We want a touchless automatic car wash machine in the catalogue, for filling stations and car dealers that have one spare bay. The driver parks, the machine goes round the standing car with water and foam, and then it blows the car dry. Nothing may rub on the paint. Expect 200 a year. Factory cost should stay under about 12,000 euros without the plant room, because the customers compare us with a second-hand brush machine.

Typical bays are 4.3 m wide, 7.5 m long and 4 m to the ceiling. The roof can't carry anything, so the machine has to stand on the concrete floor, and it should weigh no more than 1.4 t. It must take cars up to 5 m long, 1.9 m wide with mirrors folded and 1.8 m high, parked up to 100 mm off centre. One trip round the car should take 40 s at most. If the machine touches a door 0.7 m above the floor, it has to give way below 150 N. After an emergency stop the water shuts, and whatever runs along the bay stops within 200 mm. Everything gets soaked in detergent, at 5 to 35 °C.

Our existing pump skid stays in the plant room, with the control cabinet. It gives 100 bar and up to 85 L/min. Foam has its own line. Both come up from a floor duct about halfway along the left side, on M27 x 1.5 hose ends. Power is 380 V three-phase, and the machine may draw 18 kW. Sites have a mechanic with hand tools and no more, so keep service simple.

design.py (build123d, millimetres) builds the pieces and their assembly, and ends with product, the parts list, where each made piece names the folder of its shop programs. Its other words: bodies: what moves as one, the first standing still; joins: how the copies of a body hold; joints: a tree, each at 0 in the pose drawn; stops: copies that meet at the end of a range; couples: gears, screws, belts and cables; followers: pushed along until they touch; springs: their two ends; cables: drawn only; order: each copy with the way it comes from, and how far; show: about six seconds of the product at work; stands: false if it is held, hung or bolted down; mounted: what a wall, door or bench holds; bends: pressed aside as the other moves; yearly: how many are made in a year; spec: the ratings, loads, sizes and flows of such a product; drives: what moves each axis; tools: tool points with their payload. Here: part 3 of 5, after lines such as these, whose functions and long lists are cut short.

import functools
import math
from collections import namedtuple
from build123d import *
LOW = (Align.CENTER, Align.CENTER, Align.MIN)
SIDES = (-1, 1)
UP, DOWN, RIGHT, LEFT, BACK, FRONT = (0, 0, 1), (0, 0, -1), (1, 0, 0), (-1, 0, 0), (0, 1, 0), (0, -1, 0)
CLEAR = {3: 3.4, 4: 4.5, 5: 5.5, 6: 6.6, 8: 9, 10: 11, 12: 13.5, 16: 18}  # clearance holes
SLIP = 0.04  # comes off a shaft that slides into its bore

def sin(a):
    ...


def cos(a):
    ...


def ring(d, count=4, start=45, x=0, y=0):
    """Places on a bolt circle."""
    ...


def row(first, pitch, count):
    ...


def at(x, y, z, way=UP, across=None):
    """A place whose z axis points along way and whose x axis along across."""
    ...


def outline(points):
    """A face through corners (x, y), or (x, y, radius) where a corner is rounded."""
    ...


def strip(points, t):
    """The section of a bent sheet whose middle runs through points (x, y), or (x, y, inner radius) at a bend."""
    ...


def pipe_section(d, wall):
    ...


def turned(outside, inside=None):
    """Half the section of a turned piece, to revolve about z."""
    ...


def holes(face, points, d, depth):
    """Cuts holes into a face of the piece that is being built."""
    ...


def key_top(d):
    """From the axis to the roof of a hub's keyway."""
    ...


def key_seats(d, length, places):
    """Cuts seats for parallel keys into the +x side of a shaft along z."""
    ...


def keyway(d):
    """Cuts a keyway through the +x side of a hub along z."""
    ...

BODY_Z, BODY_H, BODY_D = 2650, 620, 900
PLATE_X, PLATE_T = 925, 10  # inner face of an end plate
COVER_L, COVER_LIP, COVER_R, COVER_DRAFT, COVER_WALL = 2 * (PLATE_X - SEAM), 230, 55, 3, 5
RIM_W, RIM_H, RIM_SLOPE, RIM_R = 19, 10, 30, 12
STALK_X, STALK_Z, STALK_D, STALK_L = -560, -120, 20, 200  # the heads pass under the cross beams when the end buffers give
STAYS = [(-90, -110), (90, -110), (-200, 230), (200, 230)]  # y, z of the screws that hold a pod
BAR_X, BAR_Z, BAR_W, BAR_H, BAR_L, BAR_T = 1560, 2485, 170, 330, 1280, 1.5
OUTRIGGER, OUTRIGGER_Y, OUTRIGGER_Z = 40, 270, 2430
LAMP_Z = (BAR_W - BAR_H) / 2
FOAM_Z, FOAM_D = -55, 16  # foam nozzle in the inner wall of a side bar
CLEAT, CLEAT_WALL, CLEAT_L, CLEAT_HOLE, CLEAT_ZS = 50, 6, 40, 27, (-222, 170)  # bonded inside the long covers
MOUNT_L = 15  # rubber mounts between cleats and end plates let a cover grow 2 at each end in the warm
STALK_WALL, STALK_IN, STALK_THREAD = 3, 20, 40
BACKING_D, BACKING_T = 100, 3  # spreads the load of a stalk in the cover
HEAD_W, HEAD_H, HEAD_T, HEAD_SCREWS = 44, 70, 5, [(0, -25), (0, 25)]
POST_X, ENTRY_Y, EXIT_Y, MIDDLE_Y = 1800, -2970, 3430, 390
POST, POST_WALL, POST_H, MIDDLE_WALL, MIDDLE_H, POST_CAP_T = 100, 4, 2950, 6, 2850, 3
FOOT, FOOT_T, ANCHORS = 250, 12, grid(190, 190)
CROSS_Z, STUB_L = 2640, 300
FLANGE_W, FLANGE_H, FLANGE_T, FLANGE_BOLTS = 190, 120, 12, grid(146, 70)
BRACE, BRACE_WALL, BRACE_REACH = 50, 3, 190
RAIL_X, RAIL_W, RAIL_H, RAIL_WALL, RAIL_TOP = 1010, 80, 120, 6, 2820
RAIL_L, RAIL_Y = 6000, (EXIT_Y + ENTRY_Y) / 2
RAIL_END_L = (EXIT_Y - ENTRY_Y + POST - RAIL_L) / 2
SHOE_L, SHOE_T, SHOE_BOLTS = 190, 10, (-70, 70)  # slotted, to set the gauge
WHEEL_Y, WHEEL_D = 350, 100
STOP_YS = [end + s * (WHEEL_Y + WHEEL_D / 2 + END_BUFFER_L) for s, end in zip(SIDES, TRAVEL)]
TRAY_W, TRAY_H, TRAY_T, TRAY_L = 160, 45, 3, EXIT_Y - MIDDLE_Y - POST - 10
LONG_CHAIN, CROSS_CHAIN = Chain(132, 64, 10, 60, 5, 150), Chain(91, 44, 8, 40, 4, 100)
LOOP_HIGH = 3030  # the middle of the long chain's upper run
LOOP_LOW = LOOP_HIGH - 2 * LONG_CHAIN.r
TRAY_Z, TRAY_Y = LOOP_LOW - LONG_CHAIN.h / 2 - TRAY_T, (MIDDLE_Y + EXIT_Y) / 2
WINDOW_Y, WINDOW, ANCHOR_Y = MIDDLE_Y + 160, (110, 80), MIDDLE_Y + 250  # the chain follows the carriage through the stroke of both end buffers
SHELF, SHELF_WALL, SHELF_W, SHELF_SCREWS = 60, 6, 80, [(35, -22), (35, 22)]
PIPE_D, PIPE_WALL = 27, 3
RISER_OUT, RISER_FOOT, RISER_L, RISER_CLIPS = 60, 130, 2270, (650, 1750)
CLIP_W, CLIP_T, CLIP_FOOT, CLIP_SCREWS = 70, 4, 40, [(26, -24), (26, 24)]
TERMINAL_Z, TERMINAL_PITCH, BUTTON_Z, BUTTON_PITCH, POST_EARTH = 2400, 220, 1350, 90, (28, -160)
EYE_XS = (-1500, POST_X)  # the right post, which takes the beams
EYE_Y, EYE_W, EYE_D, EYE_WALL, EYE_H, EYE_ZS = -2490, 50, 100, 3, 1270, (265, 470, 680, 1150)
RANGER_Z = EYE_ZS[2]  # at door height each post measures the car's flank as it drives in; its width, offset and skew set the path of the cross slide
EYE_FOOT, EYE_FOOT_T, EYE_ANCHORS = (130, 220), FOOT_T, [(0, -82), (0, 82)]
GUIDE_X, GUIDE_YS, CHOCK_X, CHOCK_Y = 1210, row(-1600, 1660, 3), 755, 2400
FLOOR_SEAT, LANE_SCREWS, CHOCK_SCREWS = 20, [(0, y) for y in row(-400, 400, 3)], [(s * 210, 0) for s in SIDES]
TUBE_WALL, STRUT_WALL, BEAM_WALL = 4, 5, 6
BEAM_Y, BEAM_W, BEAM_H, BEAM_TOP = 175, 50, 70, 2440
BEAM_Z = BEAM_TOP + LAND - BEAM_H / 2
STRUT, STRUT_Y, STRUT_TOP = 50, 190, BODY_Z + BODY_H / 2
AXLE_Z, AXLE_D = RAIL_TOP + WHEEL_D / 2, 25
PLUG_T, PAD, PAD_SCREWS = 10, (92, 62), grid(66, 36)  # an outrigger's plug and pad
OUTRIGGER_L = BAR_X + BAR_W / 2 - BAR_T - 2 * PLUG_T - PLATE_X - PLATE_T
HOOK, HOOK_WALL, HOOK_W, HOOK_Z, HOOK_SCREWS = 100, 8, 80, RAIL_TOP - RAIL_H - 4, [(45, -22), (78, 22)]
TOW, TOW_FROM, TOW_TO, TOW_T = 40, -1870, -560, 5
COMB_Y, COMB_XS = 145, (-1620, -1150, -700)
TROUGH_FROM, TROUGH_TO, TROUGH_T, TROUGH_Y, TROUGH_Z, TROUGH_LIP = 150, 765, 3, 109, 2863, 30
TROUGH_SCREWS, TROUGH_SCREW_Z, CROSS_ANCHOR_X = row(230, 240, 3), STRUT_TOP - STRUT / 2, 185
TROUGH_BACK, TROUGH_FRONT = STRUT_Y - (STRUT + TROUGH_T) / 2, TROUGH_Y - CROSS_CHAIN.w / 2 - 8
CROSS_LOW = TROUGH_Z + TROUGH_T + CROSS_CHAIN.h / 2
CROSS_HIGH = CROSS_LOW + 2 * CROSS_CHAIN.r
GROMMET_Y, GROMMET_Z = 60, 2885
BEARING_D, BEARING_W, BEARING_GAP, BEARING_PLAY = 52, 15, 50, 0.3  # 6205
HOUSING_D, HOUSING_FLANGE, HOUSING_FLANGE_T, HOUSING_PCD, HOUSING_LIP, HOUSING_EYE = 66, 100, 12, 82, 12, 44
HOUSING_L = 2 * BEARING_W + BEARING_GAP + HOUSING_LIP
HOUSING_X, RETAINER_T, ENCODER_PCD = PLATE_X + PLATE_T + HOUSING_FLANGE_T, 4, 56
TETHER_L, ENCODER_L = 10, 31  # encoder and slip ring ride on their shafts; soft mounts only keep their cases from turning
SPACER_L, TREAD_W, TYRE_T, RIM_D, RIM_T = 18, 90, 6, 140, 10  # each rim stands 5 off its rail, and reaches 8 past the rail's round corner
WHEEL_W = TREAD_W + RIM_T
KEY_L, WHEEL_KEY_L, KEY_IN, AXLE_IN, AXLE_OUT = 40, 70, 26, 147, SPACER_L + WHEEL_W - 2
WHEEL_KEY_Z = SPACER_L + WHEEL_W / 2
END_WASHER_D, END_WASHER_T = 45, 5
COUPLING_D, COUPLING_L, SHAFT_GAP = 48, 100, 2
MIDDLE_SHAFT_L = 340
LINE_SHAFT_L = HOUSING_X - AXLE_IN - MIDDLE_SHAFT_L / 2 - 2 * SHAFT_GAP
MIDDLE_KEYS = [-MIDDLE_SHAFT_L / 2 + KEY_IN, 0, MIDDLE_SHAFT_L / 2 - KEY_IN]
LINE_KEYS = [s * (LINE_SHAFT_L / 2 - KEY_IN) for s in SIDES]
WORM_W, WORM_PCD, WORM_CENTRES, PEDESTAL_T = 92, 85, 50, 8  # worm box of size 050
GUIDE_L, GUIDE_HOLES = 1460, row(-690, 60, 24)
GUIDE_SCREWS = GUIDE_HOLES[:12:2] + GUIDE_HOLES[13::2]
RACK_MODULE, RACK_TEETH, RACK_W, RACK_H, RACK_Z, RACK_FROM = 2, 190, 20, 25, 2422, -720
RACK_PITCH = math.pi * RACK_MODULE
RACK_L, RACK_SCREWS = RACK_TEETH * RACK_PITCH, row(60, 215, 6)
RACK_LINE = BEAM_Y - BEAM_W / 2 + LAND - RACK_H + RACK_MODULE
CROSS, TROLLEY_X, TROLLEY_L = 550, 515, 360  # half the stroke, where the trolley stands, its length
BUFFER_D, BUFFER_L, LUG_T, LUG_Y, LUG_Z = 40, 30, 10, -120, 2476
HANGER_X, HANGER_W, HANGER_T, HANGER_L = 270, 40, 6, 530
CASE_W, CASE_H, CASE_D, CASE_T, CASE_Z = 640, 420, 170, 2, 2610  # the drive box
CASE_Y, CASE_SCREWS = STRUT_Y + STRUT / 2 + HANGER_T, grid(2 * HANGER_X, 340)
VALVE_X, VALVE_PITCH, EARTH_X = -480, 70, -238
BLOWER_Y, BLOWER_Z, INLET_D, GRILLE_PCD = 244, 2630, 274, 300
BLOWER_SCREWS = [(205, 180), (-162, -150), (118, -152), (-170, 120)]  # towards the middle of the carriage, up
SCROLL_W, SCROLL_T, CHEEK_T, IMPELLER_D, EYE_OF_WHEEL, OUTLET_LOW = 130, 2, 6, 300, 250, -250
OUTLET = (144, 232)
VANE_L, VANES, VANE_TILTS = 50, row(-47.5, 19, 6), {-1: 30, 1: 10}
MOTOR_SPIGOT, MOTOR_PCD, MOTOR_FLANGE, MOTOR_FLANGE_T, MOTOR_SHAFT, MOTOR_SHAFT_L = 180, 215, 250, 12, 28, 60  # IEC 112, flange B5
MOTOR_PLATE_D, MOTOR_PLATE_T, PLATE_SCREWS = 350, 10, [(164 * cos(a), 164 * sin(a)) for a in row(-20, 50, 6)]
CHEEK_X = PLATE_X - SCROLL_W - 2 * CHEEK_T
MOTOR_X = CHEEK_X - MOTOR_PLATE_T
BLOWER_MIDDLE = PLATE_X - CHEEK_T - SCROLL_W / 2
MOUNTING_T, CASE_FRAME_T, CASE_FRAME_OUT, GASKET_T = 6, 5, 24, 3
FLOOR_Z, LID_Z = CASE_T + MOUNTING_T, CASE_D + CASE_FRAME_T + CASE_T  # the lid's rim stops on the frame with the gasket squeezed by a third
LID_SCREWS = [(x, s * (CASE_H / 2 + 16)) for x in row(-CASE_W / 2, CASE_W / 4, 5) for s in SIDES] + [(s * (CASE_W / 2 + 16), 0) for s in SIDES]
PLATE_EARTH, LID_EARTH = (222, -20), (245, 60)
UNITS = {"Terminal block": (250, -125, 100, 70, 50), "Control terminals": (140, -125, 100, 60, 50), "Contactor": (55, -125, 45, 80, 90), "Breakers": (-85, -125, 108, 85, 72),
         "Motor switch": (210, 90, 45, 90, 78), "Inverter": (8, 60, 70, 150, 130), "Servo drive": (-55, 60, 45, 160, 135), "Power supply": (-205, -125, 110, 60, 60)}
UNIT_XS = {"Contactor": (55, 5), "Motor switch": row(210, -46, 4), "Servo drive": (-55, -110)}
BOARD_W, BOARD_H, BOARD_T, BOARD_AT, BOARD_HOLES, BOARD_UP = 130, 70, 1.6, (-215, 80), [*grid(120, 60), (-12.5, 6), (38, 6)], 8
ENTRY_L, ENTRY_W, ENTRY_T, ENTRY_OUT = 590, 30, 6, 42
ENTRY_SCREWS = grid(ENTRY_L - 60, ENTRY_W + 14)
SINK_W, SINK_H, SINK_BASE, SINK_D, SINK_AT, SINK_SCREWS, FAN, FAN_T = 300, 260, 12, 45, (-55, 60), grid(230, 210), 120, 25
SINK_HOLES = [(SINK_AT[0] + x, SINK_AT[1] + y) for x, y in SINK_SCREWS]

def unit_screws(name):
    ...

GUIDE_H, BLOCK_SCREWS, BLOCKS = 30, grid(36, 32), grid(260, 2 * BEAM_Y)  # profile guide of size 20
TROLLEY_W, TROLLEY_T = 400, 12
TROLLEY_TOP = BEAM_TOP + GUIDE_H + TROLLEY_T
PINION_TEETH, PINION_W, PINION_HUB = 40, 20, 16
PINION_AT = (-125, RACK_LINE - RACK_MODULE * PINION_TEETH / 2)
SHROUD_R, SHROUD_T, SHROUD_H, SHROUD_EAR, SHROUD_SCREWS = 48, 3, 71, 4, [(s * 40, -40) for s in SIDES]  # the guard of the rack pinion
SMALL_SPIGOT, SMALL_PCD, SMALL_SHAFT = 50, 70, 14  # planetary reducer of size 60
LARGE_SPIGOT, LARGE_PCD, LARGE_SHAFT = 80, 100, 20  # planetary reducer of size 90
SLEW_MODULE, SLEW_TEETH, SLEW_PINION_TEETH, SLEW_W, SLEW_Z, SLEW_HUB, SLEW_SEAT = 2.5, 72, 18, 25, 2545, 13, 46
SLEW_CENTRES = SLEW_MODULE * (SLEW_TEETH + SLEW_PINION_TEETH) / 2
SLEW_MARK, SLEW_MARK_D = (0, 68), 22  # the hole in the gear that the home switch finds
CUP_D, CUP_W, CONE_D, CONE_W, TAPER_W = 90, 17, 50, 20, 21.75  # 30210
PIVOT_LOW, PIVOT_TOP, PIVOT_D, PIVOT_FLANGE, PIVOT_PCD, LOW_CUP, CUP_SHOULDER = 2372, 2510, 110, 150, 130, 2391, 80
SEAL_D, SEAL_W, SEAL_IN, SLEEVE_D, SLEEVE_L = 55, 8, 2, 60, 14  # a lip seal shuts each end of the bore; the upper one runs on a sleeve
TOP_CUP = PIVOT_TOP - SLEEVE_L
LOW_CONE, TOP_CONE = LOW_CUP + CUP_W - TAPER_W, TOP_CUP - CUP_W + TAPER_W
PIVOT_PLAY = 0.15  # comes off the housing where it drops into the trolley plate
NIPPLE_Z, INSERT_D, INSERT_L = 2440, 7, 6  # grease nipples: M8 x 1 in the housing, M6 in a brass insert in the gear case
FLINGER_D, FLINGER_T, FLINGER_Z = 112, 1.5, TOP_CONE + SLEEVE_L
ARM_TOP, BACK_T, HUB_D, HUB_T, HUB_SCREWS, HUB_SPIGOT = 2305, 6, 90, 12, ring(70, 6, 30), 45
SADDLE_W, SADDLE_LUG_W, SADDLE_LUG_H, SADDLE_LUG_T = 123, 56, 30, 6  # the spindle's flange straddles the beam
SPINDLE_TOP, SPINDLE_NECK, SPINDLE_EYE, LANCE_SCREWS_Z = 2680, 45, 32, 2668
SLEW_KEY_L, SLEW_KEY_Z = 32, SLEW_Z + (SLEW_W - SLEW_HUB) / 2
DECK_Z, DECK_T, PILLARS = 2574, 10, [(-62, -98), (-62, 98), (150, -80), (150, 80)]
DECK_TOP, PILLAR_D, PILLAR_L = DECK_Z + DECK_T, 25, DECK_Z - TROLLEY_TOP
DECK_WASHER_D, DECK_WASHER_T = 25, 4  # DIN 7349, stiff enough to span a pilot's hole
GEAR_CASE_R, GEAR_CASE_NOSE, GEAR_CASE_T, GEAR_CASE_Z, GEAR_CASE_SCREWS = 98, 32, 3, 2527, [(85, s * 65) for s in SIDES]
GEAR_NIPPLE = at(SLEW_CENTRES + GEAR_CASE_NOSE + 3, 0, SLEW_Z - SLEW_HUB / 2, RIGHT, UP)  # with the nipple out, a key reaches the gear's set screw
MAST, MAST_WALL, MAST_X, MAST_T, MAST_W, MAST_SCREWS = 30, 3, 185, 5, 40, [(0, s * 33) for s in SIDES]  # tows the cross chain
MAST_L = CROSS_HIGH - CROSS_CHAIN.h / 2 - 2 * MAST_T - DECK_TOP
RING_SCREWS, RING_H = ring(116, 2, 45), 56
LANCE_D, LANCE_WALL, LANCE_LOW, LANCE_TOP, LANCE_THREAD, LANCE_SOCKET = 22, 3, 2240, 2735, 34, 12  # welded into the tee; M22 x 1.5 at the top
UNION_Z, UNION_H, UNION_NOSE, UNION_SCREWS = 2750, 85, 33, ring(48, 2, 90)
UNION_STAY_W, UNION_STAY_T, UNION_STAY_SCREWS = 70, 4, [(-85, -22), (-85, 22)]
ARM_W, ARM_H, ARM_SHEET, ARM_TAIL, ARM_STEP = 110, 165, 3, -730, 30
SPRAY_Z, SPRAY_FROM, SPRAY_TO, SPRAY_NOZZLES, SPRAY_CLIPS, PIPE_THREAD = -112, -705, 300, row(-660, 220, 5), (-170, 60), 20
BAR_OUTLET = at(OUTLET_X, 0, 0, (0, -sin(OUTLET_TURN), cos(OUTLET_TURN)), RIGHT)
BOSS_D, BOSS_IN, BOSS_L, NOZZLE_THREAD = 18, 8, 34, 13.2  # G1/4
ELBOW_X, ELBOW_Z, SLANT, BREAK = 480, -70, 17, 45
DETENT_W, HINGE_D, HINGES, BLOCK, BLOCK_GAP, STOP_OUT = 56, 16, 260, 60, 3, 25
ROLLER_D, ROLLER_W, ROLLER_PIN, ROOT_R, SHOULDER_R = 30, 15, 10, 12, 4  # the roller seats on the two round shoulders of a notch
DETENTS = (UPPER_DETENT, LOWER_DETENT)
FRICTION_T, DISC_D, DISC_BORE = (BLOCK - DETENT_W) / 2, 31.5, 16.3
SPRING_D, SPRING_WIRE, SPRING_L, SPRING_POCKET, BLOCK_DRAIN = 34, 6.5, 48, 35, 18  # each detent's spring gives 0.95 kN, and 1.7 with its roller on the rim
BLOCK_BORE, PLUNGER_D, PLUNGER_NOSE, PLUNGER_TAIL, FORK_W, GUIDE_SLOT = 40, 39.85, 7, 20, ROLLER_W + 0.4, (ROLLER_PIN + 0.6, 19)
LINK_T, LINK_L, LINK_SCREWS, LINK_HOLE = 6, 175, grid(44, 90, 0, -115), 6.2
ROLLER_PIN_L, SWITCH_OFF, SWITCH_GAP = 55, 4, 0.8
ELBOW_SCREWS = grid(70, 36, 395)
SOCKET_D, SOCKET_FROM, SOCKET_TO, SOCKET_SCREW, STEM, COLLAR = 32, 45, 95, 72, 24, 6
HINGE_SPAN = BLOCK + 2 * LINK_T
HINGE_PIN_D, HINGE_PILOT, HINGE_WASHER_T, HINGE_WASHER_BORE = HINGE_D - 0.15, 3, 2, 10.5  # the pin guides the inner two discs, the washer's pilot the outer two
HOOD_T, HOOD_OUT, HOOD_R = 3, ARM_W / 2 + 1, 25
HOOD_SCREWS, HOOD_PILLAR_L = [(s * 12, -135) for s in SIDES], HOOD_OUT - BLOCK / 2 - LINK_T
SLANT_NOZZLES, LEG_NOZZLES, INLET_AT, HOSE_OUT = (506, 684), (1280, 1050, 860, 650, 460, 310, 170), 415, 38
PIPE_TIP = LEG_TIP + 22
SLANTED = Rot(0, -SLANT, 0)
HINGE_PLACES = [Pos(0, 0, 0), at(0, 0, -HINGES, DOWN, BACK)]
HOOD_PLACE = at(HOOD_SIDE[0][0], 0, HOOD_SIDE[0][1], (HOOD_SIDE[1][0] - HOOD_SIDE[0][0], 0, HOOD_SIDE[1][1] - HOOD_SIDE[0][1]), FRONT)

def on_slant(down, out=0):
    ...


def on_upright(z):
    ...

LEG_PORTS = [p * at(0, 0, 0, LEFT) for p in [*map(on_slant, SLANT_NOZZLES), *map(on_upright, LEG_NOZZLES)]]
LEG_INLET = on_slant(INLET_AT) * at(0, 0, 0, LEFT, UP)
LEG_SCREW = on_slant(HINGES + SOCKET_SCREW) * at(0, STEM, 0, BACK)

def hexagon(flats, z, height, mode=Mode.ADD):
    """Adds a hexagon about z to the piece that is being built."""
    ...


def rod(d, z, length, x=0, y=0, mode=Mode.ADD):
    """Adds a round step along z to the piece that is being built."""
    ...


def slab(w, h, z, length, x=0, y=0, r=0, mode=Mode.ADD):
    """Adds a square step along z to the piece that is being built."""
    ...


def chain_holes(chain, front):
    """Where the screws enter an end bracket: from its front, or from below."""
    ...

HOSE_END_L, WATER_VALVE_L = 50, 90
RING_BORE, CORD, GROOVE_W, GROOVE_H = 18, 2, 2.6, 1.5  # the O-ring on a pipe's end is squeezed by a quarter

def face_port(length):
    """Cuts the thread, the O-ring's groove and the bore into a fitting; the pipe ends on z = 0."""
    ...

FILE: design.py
def hose_end():
    """A swivel nut M27 x 1.5 with its crimped ferrule."""
    with BuildPart() as part:
        hexagon(34, -16, 24)
        rod(32, 8, HOSE_END_L - 8)
        face_port(HOSE_END_L)
    return part.part


def hose_elbow():
    with BuildPart() as part:
        rod(BOSS_D - 0.1, BOSS_IN, HOSE_OUT - BOSS_IN)
        slab(22, 22, HOSE_OUT - 11, 22, r=3)
        with Locations(at(0, 0, HOSE_OUT, RIGHT)):
            Cylinder(11, 55, align=LOW)
            Cylinder(5, 55, align=LOW, mode=Mode.SUBTRACT)
        rod(12, 0, HOSE_OUT + 4, mode=Mode.SUBTRACT)
    return part.part


def worm_gearmotor():
    """About its hollow shaft; the motor hangs towards -x, with its spring-applied brake under the fan cowl."""
    with BuildPart() as case:
        slab(120, 144, -43, 86, y=-12, r=10)
        rod(100, -WORM_W / 2, WORM_W)
        extrude(at(-60, -WORM_CENTRES, 0, LEFT) * pipe_section(70, 30), 14)
        revolve(at(-74, -WORM_CENTRES, 0, LEFT) * turned([(60, 0), (60, 10), (64, 14), (64, 30), (70, 30), (70, 175), (73, 175), (73, 275), (62, 288)]), Axis((0, -WORM_CENTRES, 0), LEFT))
        slab(90, 80, -115, 55, -165, -WORM_CENTRES, 6)
        rod(40.2, -WORM_W / 2, WORM_W, mode=Mode.SUBTRACT)
        holes(Plane.XY.offset(WORM_W / 2), ring(WORM_PCD), 8, 14)
    return case.part


def locking_hub(bore, d, start, end, screw_z, keyed=False):
    """The turning part of a hollow-shaft unit, with a tapped hole on its -x side for the set screw that holds it."""
    with BuildPart() as part:
        extrude(Plane.XY.offset(start) * pipe_section(d, (d - bore) / 2), end - start)
        holes(at(-d / 2, 0, screw_z, LEFT), [(0, 0)], 5, d / 2)
        if keyed:
            keyway(bore)
    return part.part


# bore, diameter, start, end and where the set screw stands
HUBS = {"Travel output": (AXLE_D, 40, -WORM_W / 2 - 13, WORM_W / 2, -WORM_W / 2 - 7), "Encoder hub": (AXLE_D, 36, 1, ENCODER_L + 12, ENCODER_L + 6), "Slip ring rotor": (SPINDLE_NECK, 70, 2, RING_H + 12, RING_H + 6)}


def encoder_case():
    with BuildPart() as case:
        extrude(pipe_section(72, 17.9), ENCODER_L)
        holes(Plane.XY.offset(ENCODER_L), ring(ENCODER_PCD, 2, 90), CLEAR[4], ENCODER_L)
    return case.part


def blower_motor():
    """From its flange, the shaft towards +z and the terminal box towards +x."""
    flange = [(70, -MOTOR_FLANGE_T), (MOTOR_FLANGE / 2, -MOTOR_FLANGE_T), (MOTOR_FLANGE / 2, 0), (MOTOR_SPIGOT / 2, 0), (MOTOR_SPIGOT / 2, 4)]
    with BuildPart() as case:
        revolve(turned([(85, -325), (104, -305), (104, -245), (88, -245), (88, -35), (70, -22), *flange]), Axis.Z)
        with Locations((0, 0, -140)), PolarLocations(94, 12):
            Box(20, 4, 190)
        slab(70, 100, -150, 100, 115, r=6)
        rod(30.2, -60, 64, mode=Mode.SUBTRACT)
        holes(Plane.XY, ring(MOTOR_PCD), 14.5, MOTOR_FLANGE_T)
    return case.part


def motor_shaft(d, start, end, key_l, key_z, screw, journal):
    """The output of a motor: journal in the case up to start, keyed from there, tapped at its end."""
    with BuildPart() as shaft:
        rod(journal, start - 40, 40)
        rod(d, start, end - start)
        key_seats(d, key_l, [key_z])
        holes(Plane.XY.offset(end), [(0, 0)], screw, 2.5 * screw)
    return shaft.part


HUB_FROM, IMPELLER_FROM, IMPELLER_TO, INLET_RING_T = 5, 20, 141, 1.5


def impeller(hand):
    """Its blades lean the way it turns, right-handed about z for 1; they are drawn flat"""
    with BuildPart() as wheel:
        rod(56, HUB_FROM, MOTOR_SHAFT_L + 1 - HUB_FROM)
        rod(IMPELLER_D, IMPELLER_FROM, 3)
        with Locations((0, 0, IMPELLER_FROM)), PolarLocations((IMPELLER_D + EYE_OF_WHEEL) / 4 - 0.3, 36):
            Box(27, 1.5, IMPELLER_TO - IMPELLER_FROM, (0, 0, 35 * hand), LOW)
        extrude(Plane.XY.offset(IMPELLER_TO) * pipe_section(IMPELLER_D, (IMPELLER_D - EYE_OF_WHEEL) / 2), 2.5)
        rod(MOTOR_SHAFT, 0, 100, mode=Mode.SUBTRACT)
        extrude(outline([(0, -4), (key_top(MOTOR_SHAFT), -4), (key_top(MOTOR_SHAFT), 4), (0, 4)]), 100, mode=Mode.SUBTRACT)
    return wheel.part


def inlet_ring():
    """A bell mouth that dips into the eye of the wheel."""
    throat = EYE_OF_WHEEL / 2 - 4
    with BuildPart() as bell:
        revolve(Plane.XZ * strip([(GRILLE_PCD / 2 + 7, INLET_RING_T / 2), (throat, INLET_RING_T / 2, 13), (throat, -23)], INLET_RING_T), Axis.Z)
        holes(Plane.XY.offset(INLET_RING_T), ring(GRILLE_PCD), CLEAR[4], INLET_RING_T)
    return bell.part


def inlet_guard():
    with BuildPart() as guard:
        with BuildSketch():
            for a in (45, 135):
                Rectangle(GRILLE_PCD, 3, a)
            with Locations(*ring(GRILLE_PCD)):
                Circle(6)
                Circle(CLEAR[4] / 2, mode=Mode.SUBTRACT)
        extrude(amount=2)
        for d in row(INLET_D, -16, 17):
            extrude(Plane.XY.offset(2) * pipe_section(d, 2), 2)
    return guard.part


def servo_gearmotor(flange, spigot, nose, pcd, screw, journal, gear_l, motor, motor_l):
    """A planetary reducer with its servo and encoder, standing on its square flange."""
    with BuildPart() as case:
        rod(spigot - SLIP, -nose, nose)
        slab(flange, flange, 0, 10, r=4)
        rod(pcd - 2 * screw - 4, 10, gear_l)
        slab(motor, motor, 10 + gear_l, motor_l, r=8)
        rod(motor - 8, 10 + gear_l + motor_l, 24)
        slab(26, 24, 10 + gear_l + motor_l + 24, 12, r=3)
        holes(Plane.XY.offset(10), ring(pcd), CLEAR[screw], 10)
        holes(Plane.XY.offset(400), ring(pcd), 2 * screw + 2, 390)
        rod(journal + 0.2, -nose, 45, mode=Mode.SUBTRACT)
    return case.part


SMALL_NOSE, SMALL_H, LARGE_NOSE, LARGE_H = 30, (70, 60, 155), 4, (90, 80, 145)  # reducer length, servo square, servo length


def guide_section(play):
    w = 10 + play
    half = [(w, 0), (w, 8 - play), (w - 3, 10 - play), (w - 3, 12 - play), (w, 14 - play), (w, 17.5 + play)]
    return Plane.YZ * outline(half + [(-y, z) for y, z in half[::-1]])


def guide_rail():
    with BuildPart() as rail:
        extrude(guide_section(0), GUIDE_L / 2, both=True)
        holes(Plane.XY.offset(17.5), [(x, 0) for x in GUIDE_HOLES], 6, 17.5)
        holes(Plane.XY.offset(17.5), [(x, 0) for x in GUIDE_HOLES], 9.5, 8.5)
    return rail.part


def guide_block():
    with BuildPart() as block:
        slab(77, 44, 4.6, GUIDE_H - 4.6)
        extrude(guide_section(0.04), 50, both=True, mode=Mode.SUBTRACT)
        holes(Plane.XY.offset(GUIDE_H), BLOCK_SCREWS, 5, 10)
    return block.part


def bearing_cup():
    """30210, from the back of the cup."""
    with BuildPart() as cup:
        revolve(turned([(CUP_D / 2, 0), (CUP_D / 2, CUP_W)], [(36, 0), (41, CUP_W)]), Axis.Z)
    return cup.part


def bearing_cone():
    start = TAPER_W - CONE_W
    with BuildPart() as cone:
        revolve(turned([(35.96 + 5 * start / CUP_W, start), (40.96, CUP_W), (34, CUP_W + 1), (34, TAPER_W)], [(CONE_D / 2, start), (CONE_D / 2, TAPER_W)]), Axis.Z)
    return cone.part


def locknut():
    """GUK 10, with a nylon ring that locks it."""
    with BuildPart() as part:
        extrude(pipe_section(70, 10), 14)
        with PolarLocations(35, 4):
            Box(5, 6, 14, align=LOW, mode=Mode.SUBTRACT)
    return part.part


def grease_nipple(d):
    with BuildPart() as part:
        rod(d, -5.5, 5.5)
        hexagon(d + 1, 0, 3)
        revolve(turned([(2.7, 3), (2.7, 5.5), (3.25, 7), (3.25, 8), (2, 10)]), Axis.Z)
    return part.part


def heat_set_insert():
    with BuildPart() as part:
        extrude(pipe_section(INSERT_D, 0.5), -INSERT_L)
    return part.part


def tapping_screw(d, length):
    with BuildPart() as screw:
        revolve(turned([(0.1 * d, -length), (d / 2, 0.8 * d - length), (d / 2, 0), (4, 0), (4, 2), (2.6, 3.5)]), Axis.Z)
    return screw.part


def slip_ring_stator():
    with BuildPart() as stator:
        rod(99, 0, RING_H)
        extrude(Rot(0, 0, 45) * outline([(-66, -9, 4), (66, -9, 4), (66, 9, 4), (-66, 9, 4)]), 4)
        rod(70.2, 0, RING_H, mode=Mode.SUBTRACT)
        holes(Plane.XY.offset(4), RING_SCREWS, CLEAR[4], 4)
    return stator.part


def union_case():
    with BuildPart() as case:
        rod(60, 0, UNION_H)
        rod(PIPE_D, UNION_H, 26)
        rod(26.2, 0, 45, mode=Mode.SUBTRACT)
        rod(16, 0, UNION_H + 26, mode=Mode.SUBTRACT)
        holes(Plane.XY.offset(UNION_H), UNION_SCREWS, 6, 12)
    return case.part


def union_rotor():
    with BuildPart() as rotor:
        hexagon(32, -UNION_NOSE, UNION_NOSE - 1)
        rod(26, -1, 45.9)
        rod(16, -UNION_NOSE, 80, mode=Mode.SUBTRACT)
        rod(LANCE_D, -UNION_NOSE, 20, mode=Mode.SUBTRACT)
    return rotor.part


# ---------------------------------------------------------------- where the copies stand
def on(places, points, z=0):
    """Each of points, z above each of places."""
    return [place * Pos(x, y, z) for place in places for x, y in points]


def along(places, *zs):
    return [place * Pos(0, 0, z) for place in places for z in zs]


def through_foot(places, points, t):
    """Screws through the x leg of an angle, their heads t above its outer face (below it if negative)."""
    return [place * at(u, t, v, BACK if t > 0 else FRONT) for place in places for u, v in points]


HALF_TURNS = [Rot(0, 0, 0), Rot(0, 0, 180)]
CORNERS = [Pos(s * POST_X, y, 0) * Rot(0, 0, 90 + 90 * s) for y in (ENTRY_Y, EXIT_Y) for s in SIDES]
MIDDLE = Pos(-POST_X, MIDDLE_Y, 0)
JOINTS = [corner * at(POST / 2 + STUB_L, 0, CROSS_Z, RIGHT) for corner in CORNERS]
SHOES = [Pos(s * RAIL_X, y, CROSS_Z + POST / 2) for s in SIDES for y in (ENTRY_Y, EXIT_Y)]
RAILS = [Pos(s * RAIL_X, RAIL_Y, RAIL_TOP - RAIL_H / 2) for s in SIDES]
STOPS = [at(x * RAIL_X, y, RAIL_TOP, (s, 0, 0), (0, s, 0)) for x in SIDES for s, y in zip(SIDES, STOP_YS)]
SHELVES = [at(-POST_X, y + s * POST / 2, TRAY_Z, (-s, 0, 0), (0, s, 0)) for s, y in ((1, MIDDLE_Y), (-1, EXIT_Y))]
RISERS = [MIDDLE * Pos(s * (POST / 2 + RISER_OUT), 0, RISER_FOOT) for s in SIDES]
RISER_CLIP_AT = [MIDDLE * at(s * POST / 2, 0, z, (0, s, 0), UP) for s in SIDES for z in RISER_CLIPS]
WATER_VALVE = RISERS[0] * Pos(0, 0, RISER_L)
CHAIN_ANCHOR = Pos(-POST_X, ANCHOR_Y, LOOP_LOW)
TERMINAL_AT, BUTTON_AT = (MIDDLE * at(0, POST / 2, z, BACK, LEFT) for z in (TERMINAL_Z, BUTTON_Z))
EYE_POSTS = [Pos(x, EYE_Y, 0) * turn for x, turn in zip(EYE_XS, HALF_TURNS)]
LANE_GUIDES = [Pos(s * GUIDE_X, y, 0) for s in SIDES for y in GUIDE_YS]
CHOCKS = [Pos(s * CHOCK_X, CHOCK_Y, 0) for s in SIDES]

BODIES = [turn * Pos(0, 0, BODY_Z) for turn in HALF_TURNS]
ENDS = [body * at(PLATE_X, 0, 0, RIGHT) for body in BODIES]
OUTRIGGERS = [turn * at(PLATE_X + PLATE_T, s * OUTRIGGER_Y, OUTRIGGER_Z, RIGHT) for turn in HALF_TURNS for s in SIDES]
HOOKS = [turn * at(PLATE_X + PLATE_T, 0, HOOK_Z, FRONT, DOWN) for turn in HALF_TURNS]
CLEATS = [body * at(s * (PLATE_X - MOUNT_L), COVER_WALL - BODY_D / 2, z, (0, 0, s), BACK) for body in BODIES for s in SIDES for z in CLEAT_ZS]
STALKS = [body * at(STALK_X, -BODY_D / 2, STALK_Z, FRONT) for body in BODIES]
BARS = [turn * at(BAR_X, 0, BAR_Z, FRONT) for turn in HALF_TURNS]
LAMPS = [at(s * BAR_X, -BAR_L / 2, BAR_Z + LAMP_Z, FRONT) for s in (1, -1)]
FOAMERS = [bar * at(-BAR_W / 2, FOAM_Z, 0, LEFT) for bar in BARS]
AXLES = [at(s * HOUSING_X, t * WHEEL_Y, AXLE_Z, (s, 0, 0), UP) for t in SIDES for s in (1, -1)]  # front right, front left, rear right, rear left
WORM = at(0, -WHEEL_Y, AXLE_Z, RIGHT, UP)
LINE_X = MIDDLE_SHAFT_L / 2 + SHAFT_GAP + LINE_SHAFT_L / 2
LINE_SHAFTS = along([WORM], LINE_X, -LINE_X)
COUPLINGS = along([WORM], *[s * (LINE_X + t * (LINE_SHAFT_L + SHAFT_GAP) / 2) for s in (1, -1) for t in SIDES])
ENCODER_SEAT = AXLES[3] * at(0, 0, -HOUSING_L, DOWN)
ENCODER = ENCODER_SEAT * Pos(0, 0, TETHER_L)
BLOWERS = [(s, t) for s in SIDES for t in SIDES]  # left front, left rear, right front, right rear
MOTORS = [at(s * MOTOR_X, t * BLOWER_Y, BLOWER_Z, (s, 0, 0), UP) for s, t in BLOWERS]
GRILLES = [at(s * (PLATE_X + PLATE_T), t * BLOWER_Y, BLOWER_Z, (s, 0, 0)) for s, t in BLOWERS]
VANE_PLACES = [at(s * (BLOWER_MIDDLE + x), t * (BLOWER_Y - sum(OUTLET) / 2), BLOWER_Z + OUTLET_LOW + VANE_L / 2 + 1, (cos(VANE_TILTS[t]), 0, -s * sin(VANE_TILTS[t])), BACK) for s, t in BLOWERS for x in VANES]
BOX = at(0, CASE_Y, CASE_Z, BACK, LEFT)
BOX_ROOF = BOX * at(0, CASE_H / 2, ENTRY_OUT, BACK)
BOARD = BOX * Pos(*BOARD_AT, FLOOR_Z)
SINK = BOX * at(*SINK_AT, 0, DOWN)
# Ring terminals on the middle post, the rear strut, the mounting plate and the lid
EARTHS = [TERMINAL_AT * at(*POST_EARTH, 0, UP, LEFT), at(EARTH_X, STRUT_Y + STRUT / 2, STRUT_TOP - STRUT / 2, BACK, LEFT), BOX * Pos(*PLATE_EARTH, FLOOR_Z), BOX * at(*LID_EARTH, LID_Z, DOWN)]
LANE_PLATES = [at(-POST_X, STRUT_Y + TOW / 2 + TOW_T, LOOP_HIGH, FRONT), *[at(x, COMB_Y, LOOP_HIGH, RIGHT) for x in COMB_XS]]
CHAIN_DRIVER = Pos(-POST_X, STRUT_Y + TOW / 2 + TOW_T + LONG_CHAIN.end / 2, LOOP_HIGH)
VALVE = Pos(VALVE_X, STRUT_Y, STRUT_TOP) * Rot(0, 0, 90)
GUIDES = [Pos(0, s * BEAM_Y, BEAM_TOP) for s in SIDES]
LUG_X = CROSS + TROLLEY_L / 2 + BUFFER_L

TROLLEY = Pos(TROLLEY_X, 0, 0)
CROSS_MOTOR = TROLLEY * Pos(*PINION_AT, TROLLEY_TOP)
RACK_PHASE = math.degrees(((TROLLEY_X + PINION_AT[0] - RACK_FROM) % RACK_PITCH - RACK_PITCH / 2) / (RACK_MODULE * PINION_TEETH / 2))
RACK_PINION = TROLLEY * Pos(*PINION_AT, RACK_Z - PINION_W / 2) * Rot(0, 0, 90 + RACK_PHASE)
SHROUD = CROSS_MOTOR * Pos(0, 0, -TROLLEY_T)
CROSS_ENDS = [Pos(x, TROUGH_Y, z) * Rot(0, 0, 90) for x, z in ((CROSS_ANCHOR_X, CROSS_LOW), (TROLLEY_X + MAST_X, CROSS_HIGH))]
DECK = TROLLEY * Pos(0, 0, DECK_TOP)
SLIP_RING = DECK * Pos(0, 0, TETHER_L)
MAST_FOOT = DECK * Pos(MAST_X, 0, 0)
PILLAR_ENDS = on([DECK], PILLARS) + [TROLLEY * at(x, y, TROLLEY_TOP - TROLLEY_T, DOWN) for x, y in PILLARS]
SLEW_MOTOR = DECK * Pos(SLEW_CENTRES, 0, 0)
SLEW_PINION = TROLLEY * Pos(SLEW_CENTRES, 0, SLEW_Z - 1) * Rot(0, 0, 180 / SLEW_PINION_TEETH)
TAPERS = [TROLLEY * at(0, 0, LOW_CUP + CUP_W, DOWN), TROLLEY * Pos(0, 0, TOP_CUP - CUP_W)]
UNION = TROLLEY * Pos(0, 0, UNION_Z)
# Over the water valve, on the foam riser, on the union, and under both risers
HOSE_ENDS = along([WATER_VALVE], WATER_VALVE_L) + along(RISERS[1:], RISER_L) + along([UNION], UNION_H + 26) + [p * at(0, 0, 0, DOWN) for p in RISERS]

ARM = TROLLEY * Pos(0, 0, ARM_TOP)
SPRAY = ARM * Pos(0, 0, SPRAY_Z)
BAR_PORTS = [SPRAY * at(x, 0, 0, DOWN, BACK) for x in SPRAY_NOZZLES]
BAR_CLIPS = [ARM * at(x, 0, -BACK_T, BACK, RIGHT) for x in SPRAY_CLIPS]
LEG = ARM * Pos(ELBOW_X, 0, ELBOW_Z)
KNUCKLE = LEG * SLANTED
LOWER = KNUCKLE * Pos(0, 0, -HINGES)
PORTS = [LEG * port for port in LEG_PORTS]
LINK_OUT = (BLOCK + LINK_T) / 2
LINKS = [KNUCKLE * at(0, s * LINK_OUT, 0, (0, s, 0), (-s, 0, 0)) for s in SIDES] + [LOWER * at(s * LINK_OUT, 0, 0, (s, 0, 0), (0, -s, 0)) for s in SIDES]
PINS = along(LINKS[::2], LINK_T / 2)
STACKS = along(LINKS[1::2], LINK_T / 2)
STACK_TOPS = [place * Pos(0, 0, kind.stack) for place, kind in zip(STACKS, DETENTS)]
SWITCHES = [place * Pos(0, SWITCH_OFF - kind.seat, 0) for place, kind in zip(STACKS, DETENTS)]
PLUNGERS = [KNUCKLE * place * Pos(0, 0, -kind.seat) for kind, place in zip(DETENTS, HINGE_PLACES)]
ROLLERS = [plunger * at(0, 0, 0, BACK) for plunger in PLUNGERS]
HUB_PLACES = dict(zip(HUBS, (WORM, ENCODER, SLIP_RING)))


def blower_places(x):
    return [at(s * x, t * BLOWER_Y, BLOWER_Z, (-t, 0, 0), (0, -t, 0)) for s, t in BLOWERS]


PLACES = {
    # frame
    "Foot": CORNERS,
    "Middle foot": [MIDDLE],
    "Post": along(CORNERS, FOOT_T),
    "Middle post": along([MIDDLE], FOOT_T),
    "Post cap": along(CORNERS, POST_H) + along([MIDDLE], MIDDLE_H),
    "Stub": [c * at(POST / 2, 0, CROSS_Z, RIGHT, UP) for c in CORNERS],

    "Brace": [c * at((POST + BRACE_REACH) / 2, 0, CROSS_Z + s * (POST + BRACE_REACH) / 2, (1, 0, -s), (1, 0, s)) for c in CORNERS for s in SIDES],
    "Flange": JOINTS + along(JOINTS, FLANGE_T),
    "Cross beam": [Pos(0, y, CROSS_Z) for y in (ENTRY_Y, EXIT_Y)],
    "Crush tube": on(SHOES, [(u, 0) for u in SHOE_BOLTS], -POST),
    "Flange bolt": on(JOINTS, FLANGE_BOLTS, 2 * FLANGE_T),
    "Flange nut": [p * Rot(180, 0, 0) for p in on(JOINTS, FLANGE_BOLTS)],
    "Anchor": on([*CORNERS, MIDDLE], ANCHORS, FOOT_T) + on(EYE_POSTS, EYE_ANCHORS, EYE_FOOT_T),
    "Rail": RAILS,
    "Rail end": on(RAILS, [(0, s * (RAIL_L + RAIL_END_L) / 2) for s in SIDES]),
    "Rail shoe": SHOES,
    "Rail bolt": on(SHOES, [(u, 0) for u in SHOE_BOLTS], SHOE_T + 2.5),
    "Rail washer": on(SHOES, [(u, 0) for u in SHOE_BOLTS], SHOE_T),
    "Rail nut": [p * Rot(180, 0, 0) for p in on(SHOES, [(u, 0) for u in SHOE_BOLTS], -POST)],
    "Rail stop": STOPS,
    "End buffer": [p * at(0, WHEEL_D / 2, 0, LEFT) for p in STOPS],
    "Shelf": SHELVES,
    "Tray": [at(-POST_X, TRAY_Y, TRAY_Z, FRONT)],
    "Tray screw": through_foot(SHELVES, SHELF_SCREWS, -TRAY_T),
    "Chain anchor": [CHAIN_ANCHOR],
    "Anchor screw": [CHAIN_ANCHOR * p * Pos(0, 0, TRAY_T) for p in chain_holes(LONG_CHAIN, False)],
    "Riser": RISERS,
    "Riser clip": RISER_CLIP_AT,
    "Clip screw": through_foot(RISER_CLIP_AT + BAR_CLIPS, CLIP_SCREWS, CLIP_T),
    "Hose end": HOSE_ENDS,
    "Hose seal": along([*HOSE_ENDS, WATER_VALVE], GROOVE_H - CORD / 2),
    "Water valve": [WATER_VALVE],
    "Terminal box": [TERMINAL_AT],
    "Stop button": [BUTTON_AT],
    "Post screw": on([TERMINAL_AT], [(0, s * TERMINAL_PITCH / 2) for s in SIDES], 3) + on([BUTTON_AT], [(0, s * BUTTON_PITCH / 2) for s in SIDES], 3),
    "Entry foot": EYE_POSTS,
    "Entry post": along(EYE_POSTS, EYE_FOOT_T),
    "Entry cap": along(EYE_POSTS, EYE_H),
    "Photo eye": [p * at(EYE_W / 2, 0, z, RIGHT) for p in EYE_POSTS for z in EYE_ZS if z != RANGER_Z],
    "Side ranger": [p * at(EYE_W / 2, 0, RANGER_Z, RIGHT) for p in EYE_POSTS],
    "Floor guide": LANE_GUIDES,
    "Wheel chock": CHOCKS,
    "Floor screw": on(LANE_GUIDES, LANE_SCREWS, FLOOR_SEAT) + on(CHOCKS, CHOCK_SCREWS, FLOOR_SEAT),
    # carriage
    "End plate": ENDS,
    "Front beam": [Pos(0, -BEAM_Y, BEAM_Z)],
    "Rear beam": [Pos(0, BEAM_Y, BEAM_Z)],
    "Front strut": [Pos(0, -STRUT_Y, STRUT_TOP - STRUT / 2)],
    "Rear strut": [Pos(0, STRUT_Y, STRUT_TOP - STRUT / 2)],
    "Outrigger pad": OUTRIGGERS,
    "Pad screw": on(OUTRIGGERS, PAD_SCREWS, PLUG_T),
    "Outrigger": along(OUTRIGGERS, PLUG_T),
    "Outrigger plug": along(OUTRIGGERS, PLUG_T + OUTRIGGER_L),
    "Edge grommet": [at(s * BAR_X, s * t * OUTRIGGER_Y - OUTRIGGER / 2, OUTRIGGER_Z, FRONT) for s in (1, -1) for t in SIDES],
    "Pedestal": [at(WORM_W / 2, -WHEEL_Y, AXLE_Z, RIGHT)],
    "Stop lug": [at(s * (LUG_X + LUG_T / 2), LUG_Y, LUG_Z, RIGHT) for s in SIDES],
    "Buffer": [at(s * LUG_X, LUG_Y, LUG_Z, (-s, 0, 0)) for s in SIDES],
    "Hanger": on([BOX], [(s * HANGER_X, 0) for s in SIDES], -HANGER_T),
    "Hook": HOOKS,
    "Hook screw": through_foot(HOOKS, HOOK_SCREWS, HOOK_WALL),
    "Home switch": [at(-RAIL_X, 0, HOOK_Z - 0.2, DOWN), TROLLEY * Pos(*SLEW_MARK, DECK_Z)],
    "Switch nut": [at(-RAIL_X, 0, HOOK_Z - HOOK_WALL, DOWN), TROLLEY * Pos(*SLEW_MARK, DECK_TOP)],
    "Tow arm": [Pos(TOW_FROM, STRUT_Y, STRUT_TOP + TOW / 2)],
    "Tow plate": LANE_PLATES[:1],
    "Hose comb": LANE_PLATES[1:],
    "Lane grommet": LANE_PLATES,
    "Chain driver": [CHAIN_DRIVER],
    "Driver screw": [CHAIN_DRIVER * p * Pos(0, 0, TOW_T) for p in chain_holes(LONG_CHAIN, True)],
    "Trough": [Pos(0, 0, TROUGH_Z)],
    "Trough screw": [at(x, TROUGH_BACK - TROUGH_T / 2, TROUGH_SCREW_Z, FRONT) for x in TROUGH_SCREWS],
    "Cross chain end": CROSS_ENDS,
    "Cross chain screw": [end * p * Pos(0, 0, t) for end, t in zip(CROSS_ENDS, (TROUGH_T, MAST_T)) for p in chain_holes(CROSS_CHAIN, False)],
    "Cable bush": [p * Pos(0, 0, -PLATE_T) for p in OUTRIGGERS] + [at(-PLATE_X, GROMMET_Y, GROMMET_Z, LEFT)],
    "Foam valve": [VALVE],
    "Valve screw": on([VALVE], [(0, s * VALVE_PITCH / 2) for s in SIDES], 3),
    # travel drive
    "Axle housing": AXLES,
    "Bearing retainer": AXLES,
    "Housing screw": on(AXLES, ring(HOUSING_PCD), RETAINER_T),
    "Bearing outer": along(AXLES, -BEARING_W, HOUSING_LIP - HOUSING_L),
    "Bearing inner": along(AXLES, -BEARING_W, HOUSING_LIP - HOUSING_L),
    "Axle": AXLES,
    "Wheel spacer": AXLES,
    "Wheel": along(AXLES, SPACER_L),
    "Tyre": along(AXLES, SPACER_L),
    "Wheel key": along(AXLES, WHEEL_KEY_Z),
    "End washer": along(AXLES, SPACER_L + WHEEL_W) + along(MOTORS, MOTOR_SHAFT_L + 1),
    "End screw": along(AXLES, SPACER_L + WHEEL_W + END_WASHER_T) + along(MOTORS, MOTOR_SHAFT_L + 1 + END_WASHER_T),
    "Travel gearmotor": [WORM],
    "Travel output": [WORM],
    "Gearbox screw": on([WORM], ring(WORM_PCD), WORM_W / 2 + PEDESTAL_T),
    "Middle shaft": [WORM],
    "Line shaft": LINE_SHAFTS,
    "Coupling": COUPLINGS,
    "Shaft key": along([WORM], *MIDDLE_KEYS) + along(LINE_SHAFTS, *LINE_KEYS) + along(AXLES[:2], KEY_IN - AXLE_IN),
    "Set screw": [c * at(key_top(AXLE_D) + 7.7, 0, s * (KEY_IN + SHAFT_GAP / 2), RIGHT) for c in COUPLINGS for s in SIDES] + [TROLLEY * at(key_top(SLEW_SEAT) + 7.7, 0, SLEW_Z - SLEW_HUB / 2, RIGHT)],
    "Encoder case": [ENCODER],
    "Encoder hub": [ENCODER],
    "Encoder screw": on([ENCODER], ring(ENCODER_PCD, 2, 90), ENCODER_L),
    "Tether mount": on([ENCODER_SEAT], ring(ENCODER_PCD, 2, 90)) + on([DECK], RING_SCREWS),
    # blowers
    "Scroll": blower_places(BLOWER_MIDDLE),
    "Inlet cheek": blower_places(PLATE_X - CHEEK_T / 2),
    "Motor cheek": blower_places(CHEEK_X + CHEEK_T / 2),
    "Motor plate": blower_places(MOTOR_X + MOTOR_PLATE_T / 2),
    "Plate screw": [at(s * MOTOR_X, t * (BLOWER_Y - a), BLOWER_Z + b, (-s, 0, 0)) for s, t in BLOWERS for a, b in PLATE_SCREWS],
    "Vane": VANE_PLACES,
    "Blower motor": MOTORS,
    "Blower shaft": MOTORS,
    "Blower key": along(MOTORS, 32),
    "Impeller": MOTORS[::3],
    "Left impeller": MOTORS[1:3],
    "Motor screw": on([m * at(0, 0, -MOTOR_FLANGE_T, DOWN) for m in MOTORS], ring(MOTOR_PCD)),
    "Blower screw": [at(s * (PLATE_X + PLATE_T), t * (BLOWER_Y - a), BLOWER_Z + b, (s, 0, 0)) for s, t in BLOWERS for a, b in BLOWER_SCREWS],
    "Inlet ring": GRILLES,
    "Inlet guard": along(GRILLES, INLET_RING_T),
    "Guard screw": on(GRILLES, ring(GRILLE_PCD), INLET_RING_T + 2),
    # drive box
    "Drive box": [BOX],
    "Box end": [BOX * at(s * (CASE_W + CASE_T) / 2, 0, 0, RIGHT) for s in SIDES],
    "Box frame": along([BOX], CASE_D),
    "Mounting plate": along([BOX], CASE_T),
    "Box lid": along([BOX], LID_Z),
    "Lid rim": along([BOX], LID_Z - CASE_T),
    "Lid gasket": along([BOX], LID_Z - GASKET_T),
    "Box screw": on([BOX], CASE_SCREWS, FLOOR_Z),
    "Lid screw": on([BOX], LID_SCREWS, LID_Z + CASE_T),
    "Terminal block": on([BOX], [UNITS["Terminal block"][:2]], FLOOR_Z),
    "Control terminals": on([BOX], [UNITS["Control terminals"][:2]], FLOOR_Z),
    "Breakers": on([BOX], [UNITS["Breakers"][:2]], FLOOR_Z),
    "Motor switch": on([BOX], [(x, UNITS["Motor switch"][1]) for x in UNIT_XS["Motor switch"]], FLOOR_Z),
    "Contactor": on([BOX], [(x, UNITS["Contactor"][1]) for x in UNIT_XS["Contactor"]], FLOOR_Z),
    "Inverter": on([BOX], [UNITS["Inverter"][:2]], FLOOR_Z),
    "Servo drive": on([BOX], [(x, UNITS["Servo drive"][1]) for x in UNIT_XS["Servo drive"]], FLOOR_Z),
    "Power supply": on([BOX], [UNITS["Power supply"][:2]], FLOOR_Z),
    "Unit screw": on([BOX], [p for name in UNITS for p in unit_screws(name)], FLOOR_Z + 3),
    "Heat sink": [SINK],
    "Sink screw": on([BOX], SINK_HOLES, FLOOR_Z),
    "Standoff": on([BOARD], BOARD_HOLES),
    "Sensor board": along([BOARD], BOARD_UP),
    "Board screw": on([BOARD], BOARD_HOLES, BOARD_UP + BOARD_T),
    "Entry plate": [BOX_ROOF],
    "Entry screw": on([BOX_ROOF], ENTRY_SCREWS, ENTRY_T),
    "Entry nut": on([BOX_ROOF * at(0, 0, -CASE_T, DOWN)], ENTRY_SCREWS),
    "Earth terminal": EARTHS,
    "Earth screw": along(EARTHS[:3], 1),
    "Earth stud": along(EARTHS[3:], -CASE_T),
    "Earth nut": along(EARTHS[3:], 1),
    # cross slide
    "Guide rail": GUIDES,
    "Guide block": on([TROLLEY], sorted(BLOCKS, key=lambda p: p[1]), BEAM_TOP),
    "Guide screw": on(GUIDES, [(x, 0) for x in GUIDE_SCREWS], 9),
    "Rack": [Pos(RACK_FROM, RACK_LINE, RACK_Z)],
    "Rack screw": [at(RACK_FROM + x, BEAM_Y - BEAM_W / 2 + BEAM_WALL, RACK_Z, BACK) for x in RACK_SCREWS],
    "Trolley plate": along([TROLLEY], TROLLEY_TOP - TROLLEY_T),
    "Block screw": on(on([TROLLEY], BLOCKS), BLOCK_SCREWS, TROLLEY_TOP),
    "Cross gearmotor": [CROSS_MOTOR],
    "Cross output": [RACK_PINION * Rot(180, 0, 0)],
    "Cross motor screw": on([CROSS_MOTOR], ring(SMALL_PCD), 10),
    "Rack pinion": [RACK_PINION],
    "Cross key": along([RACK_PINION], 19),
    "Cross washer": [RACK_PINION * Rot(180, 0, 0)],
    "Cross end screw": along([RACK_PINION * Rot(180, 0, 0)], 2),
    "Pinion guard": [SHROUD],
    "Pinion guard screw": [SHROUD * at(x, y, -SHROUD_EAR, DOWN) for x, y in SHROUD_SCREWS],
    # pivot
    "Pivot housing": along([TROLLEY], PIVOT_TOP),
    "Lip seal": along([TROLLEY], PIVOT_LOW + SEAL_IN),
    "Top seal": along([TROLLEY], PIVOT_TOP - SEAL_W),
    "Bearing cup": TAPERS,
    "Bearing cone": TAPERS,
    "Seal sleeve": along([TROLLEY], TOP_CONE),
    "Pivot cap": along([TROLLEY], PIVOT_TOP),
    "Pivot screw": on([TROLLEY], ring(PIVOT_PCD), PIVOT_TOP + RETAINER_T),
    "Grease nipple": [TROLLEY * at(0, (PIVOT_PLAY - PIVOT_D) / 2, NIPPLE_Z, FRONT)],
    "Spindle": [ARM],
    "Spindle flange": [ARM],
    "Saddle lug": [ARM * at(0, s * (SADDLE_W - SADDLE_LUG_T) / 2, 0, FRONT) for s in SIDES],
    "Flinger": along([TROLLEY], FLINGER_Z),
    "Locknut": along([TROLLEY], FLINGER_Z + FLINGER_T),
    "Slew gear": along([TROLLEY], SLEW_Z),
    "Slew key": along([TROLLEY], SLEW_KEY_Z),
    "Gear case": [TROLLEY],
    "Gear case screw": on([DECK], GEAR_CASE_SCREWS),
    "Case insert": [TROLLEY * GEAR_NIPPLE],
    "Case nipple": [TROLLEY * GEAR_NIPPLE],
    "Pillar": on([TROLLEY], PILLARS, TROLLEY_TOP),
    "Deck": along([TROLLEY], DECK_Z),
    "Deck washer": PILLAR_ENDS,
    "Deck screw": along(PILLAR_ENDS, DECK_WASHER_T),
    "Mast foot": [MAST_FOOT],
    "Mast": along([MAST_FOOT], MAST_T),
    "Mast head": along([MAST_FOOT], MAST_T + MAST_L),
    "Mast screw": on([MAST_FOOT], MAST_SCREWS, MAST_T),
    "Slew gearmotor": [SLEW_MOTOR],
    "Slew output": [SLEW_PINION * Rot(180, 0, 0)],
    "Slew motor screw": on([SLEW_MOTOR], ring(LARGE_PCD), 10),
    "Slew pinion": [SLEW_PINION],
    "Pinion key": along([SLEW_PINION], 14),
    "Slew washer": [SLEW_PINION * Rot(180, 0, 0)],
    "Slew end screw": along([SLEW_PINION * Rot(180, 0, 0)], 3),
    "Slip ring stator": [SLIP_RING],
    "Slip ring rotor": [SLIP_RING],
    "Hub set screw": [HUB_PLACES[name] * at(SLIP / 2 - bore / 2 - 6, 0, z, LEFT) for name, (bore, *_, z) in HUBS.items()],
    "Ring screw": on([SLIP_RING], RING_SCREWS, 4),
    "Lance": along([TROLLEY], LANCE_LOW),
    "Lance screw": [TROLLEY * Rot(0, 0, a) * at(LANCE_D / 2 + 12, 0, LANCE_SCREWS_Z, RIGHT) for a in row(0, 120, 3)],
    "Lance nut": along([UNION], -UNION_NOSE - 10),
    "Union case": [UNION],
    "Union rotor": [UNION],
    "Union stay": [DECK],
    "Stay screw": on([DECK], UNION_STAY_SCREWS, UNION_STAY_T) + on([UNION], UNION_SCREWS, UNION_H + UNION_STAY_T),
    # arm
    "Arm back": [ARM],
    "Arm cheek": [ARM * at(0, s * (ARM_W - ARM_SHEET) / 2, 0, FRONT) for s in SIDES],
    "Hub screw": on([ARM * at(0, 0, -BACK_T, DOWN)], HUB_SCREWS),
    "Spray bar": [SPRAY],
    "Bar clip": BAR_CLIPS,
    "Tee": along([SPRAY], BOSS_IN),
    "Nozzle boss": along(BAR_PORTS + PORTS, BOSS_IN),
    "Pipe plug": [SPRAY * at(SPRAY_FROM, 0, 0, RIGHT), SPRAY * at(SPRAY_TO, 0, 0, LEFT)],
    "Roof nozzle": along(BAR_PORTS, BOSS_IN + BOSS_L),
    "Leg nozzle": along(PORTS, BOSS_IN + BOSS_L + 3),
    "Elbow block": [LEG * at(0, 0, 0, FRONT)],
    "Elbow screw": on([ARM], ELBOW_SCREWS),
    "Spring block": [KNUCKLE],
    "Link": LINKS[:2],
    "Lower link": LINKS[2:],
    "Link screw": on(LINKS, LINK_SCREWS, LINK_T / 2),
    "Upper friction ring": along(LINKS[:2], -LINK_T / 2 - FRICTION_T),
    "Lower friction ring": along(LINKS[2:], -LINK_T / 2 - FRICTION_T),
    "Plunger": PLUNGERS,
    "Roller": along(ROLLERS, -ROLLER_W / 2),
    "Roller pin": along(ROLLERS, -ROLLER_PIN_L / 2),
    "Upper spring": along(PLUNGERS[:1], -PLUNGER_TAIL - SPRING_L),
    "Lower spring": along(PLUNGERS[1:], -PLUNGER_TAIL - SPRING_L),
    "Hinge pin": PINS,
    "Upper disc spring": STACKS[:1],
    "Lower disc spring": STACKS[1:],
    "Hinge washer": STACK_TOPS,
    "Hinge screw": along(STACK_TOPS, HINGE_WASHER_T),
    "Release switch": along(SWITCHES, (ROLLER_PIN_L - HINGE_SPAN) / 2 + SWITCH_GAP),
    "Release nut": SWITCHES,
    "Hood pillar": on(LINKS[:2], HOOD_SCREWS, LINK_T / 2),
    "Hood": [ARM * HOOD_PLACE],
    "Hood screw": on(LINKS[:2], HOOD_SCREWS, LINK_T / 2 + HOOD_PILLAR_L + HOOD_T),
    "Leg block": [LOWER * at(0, 0, 0, RIGHT, FRONT)],
    "Leg pipe": [LEG],
    "Leg plug": [LEG * on_slant(HINGES + SOCKET_TO)],
    "Tip plug": [LEG * on_upright(PIPE_TIP)],
    "Leg screw": [LEG * LEG_SCREW],
    "Hose elbow": [SPRAY * BAR_OUTLET, LEG * LEG_INLET],
    "Front sleeve": [LEG],
    "Rear sleeve": [LEG],
    "Nozzle guard": along(PORTS, BOSS_IN + BOSS_L),
    # covers and side bars
    "Cover": BODIES,
    "Badge": [b * at(0, -BODY_D / 2 - RIM_H, 0, FRONT) for b in BODIES],
    "Cleat": CLEATS,
    "Cover mount": through_foot(CLEATS, [(CLEAT_HOLE, 0)], 0),
    "Cleat screw": through_foot(CLEATS, [(CLEAT_HOLE, 0)], -PLATE_T - MOUNT_L),
    "Stalk": STALKS,
    "Stalk plate": along(STALKS, STALK_L),
    "Stalk backing": along(STALKS, -COVER_WALL - BACKING_T),
    "Stalk nut": STALKS + along(STALKS, -COVER_WALL - BACKING_T - 10),
    "Ultrasonic head": along(STALKS, STALK_L + HEAD_T),
    "Head screw": on([p * at(0, 0, STALK_L, DOWN) for p in STALKS], HEAD_SCREWS),
    "Head plug": [p * at(0, 0, -STALK_IN, DOWN) for p in STALKS],
    "Pod": BODIES,
    "Pod stay": on(ENDS, STAYS, PLATE_T),
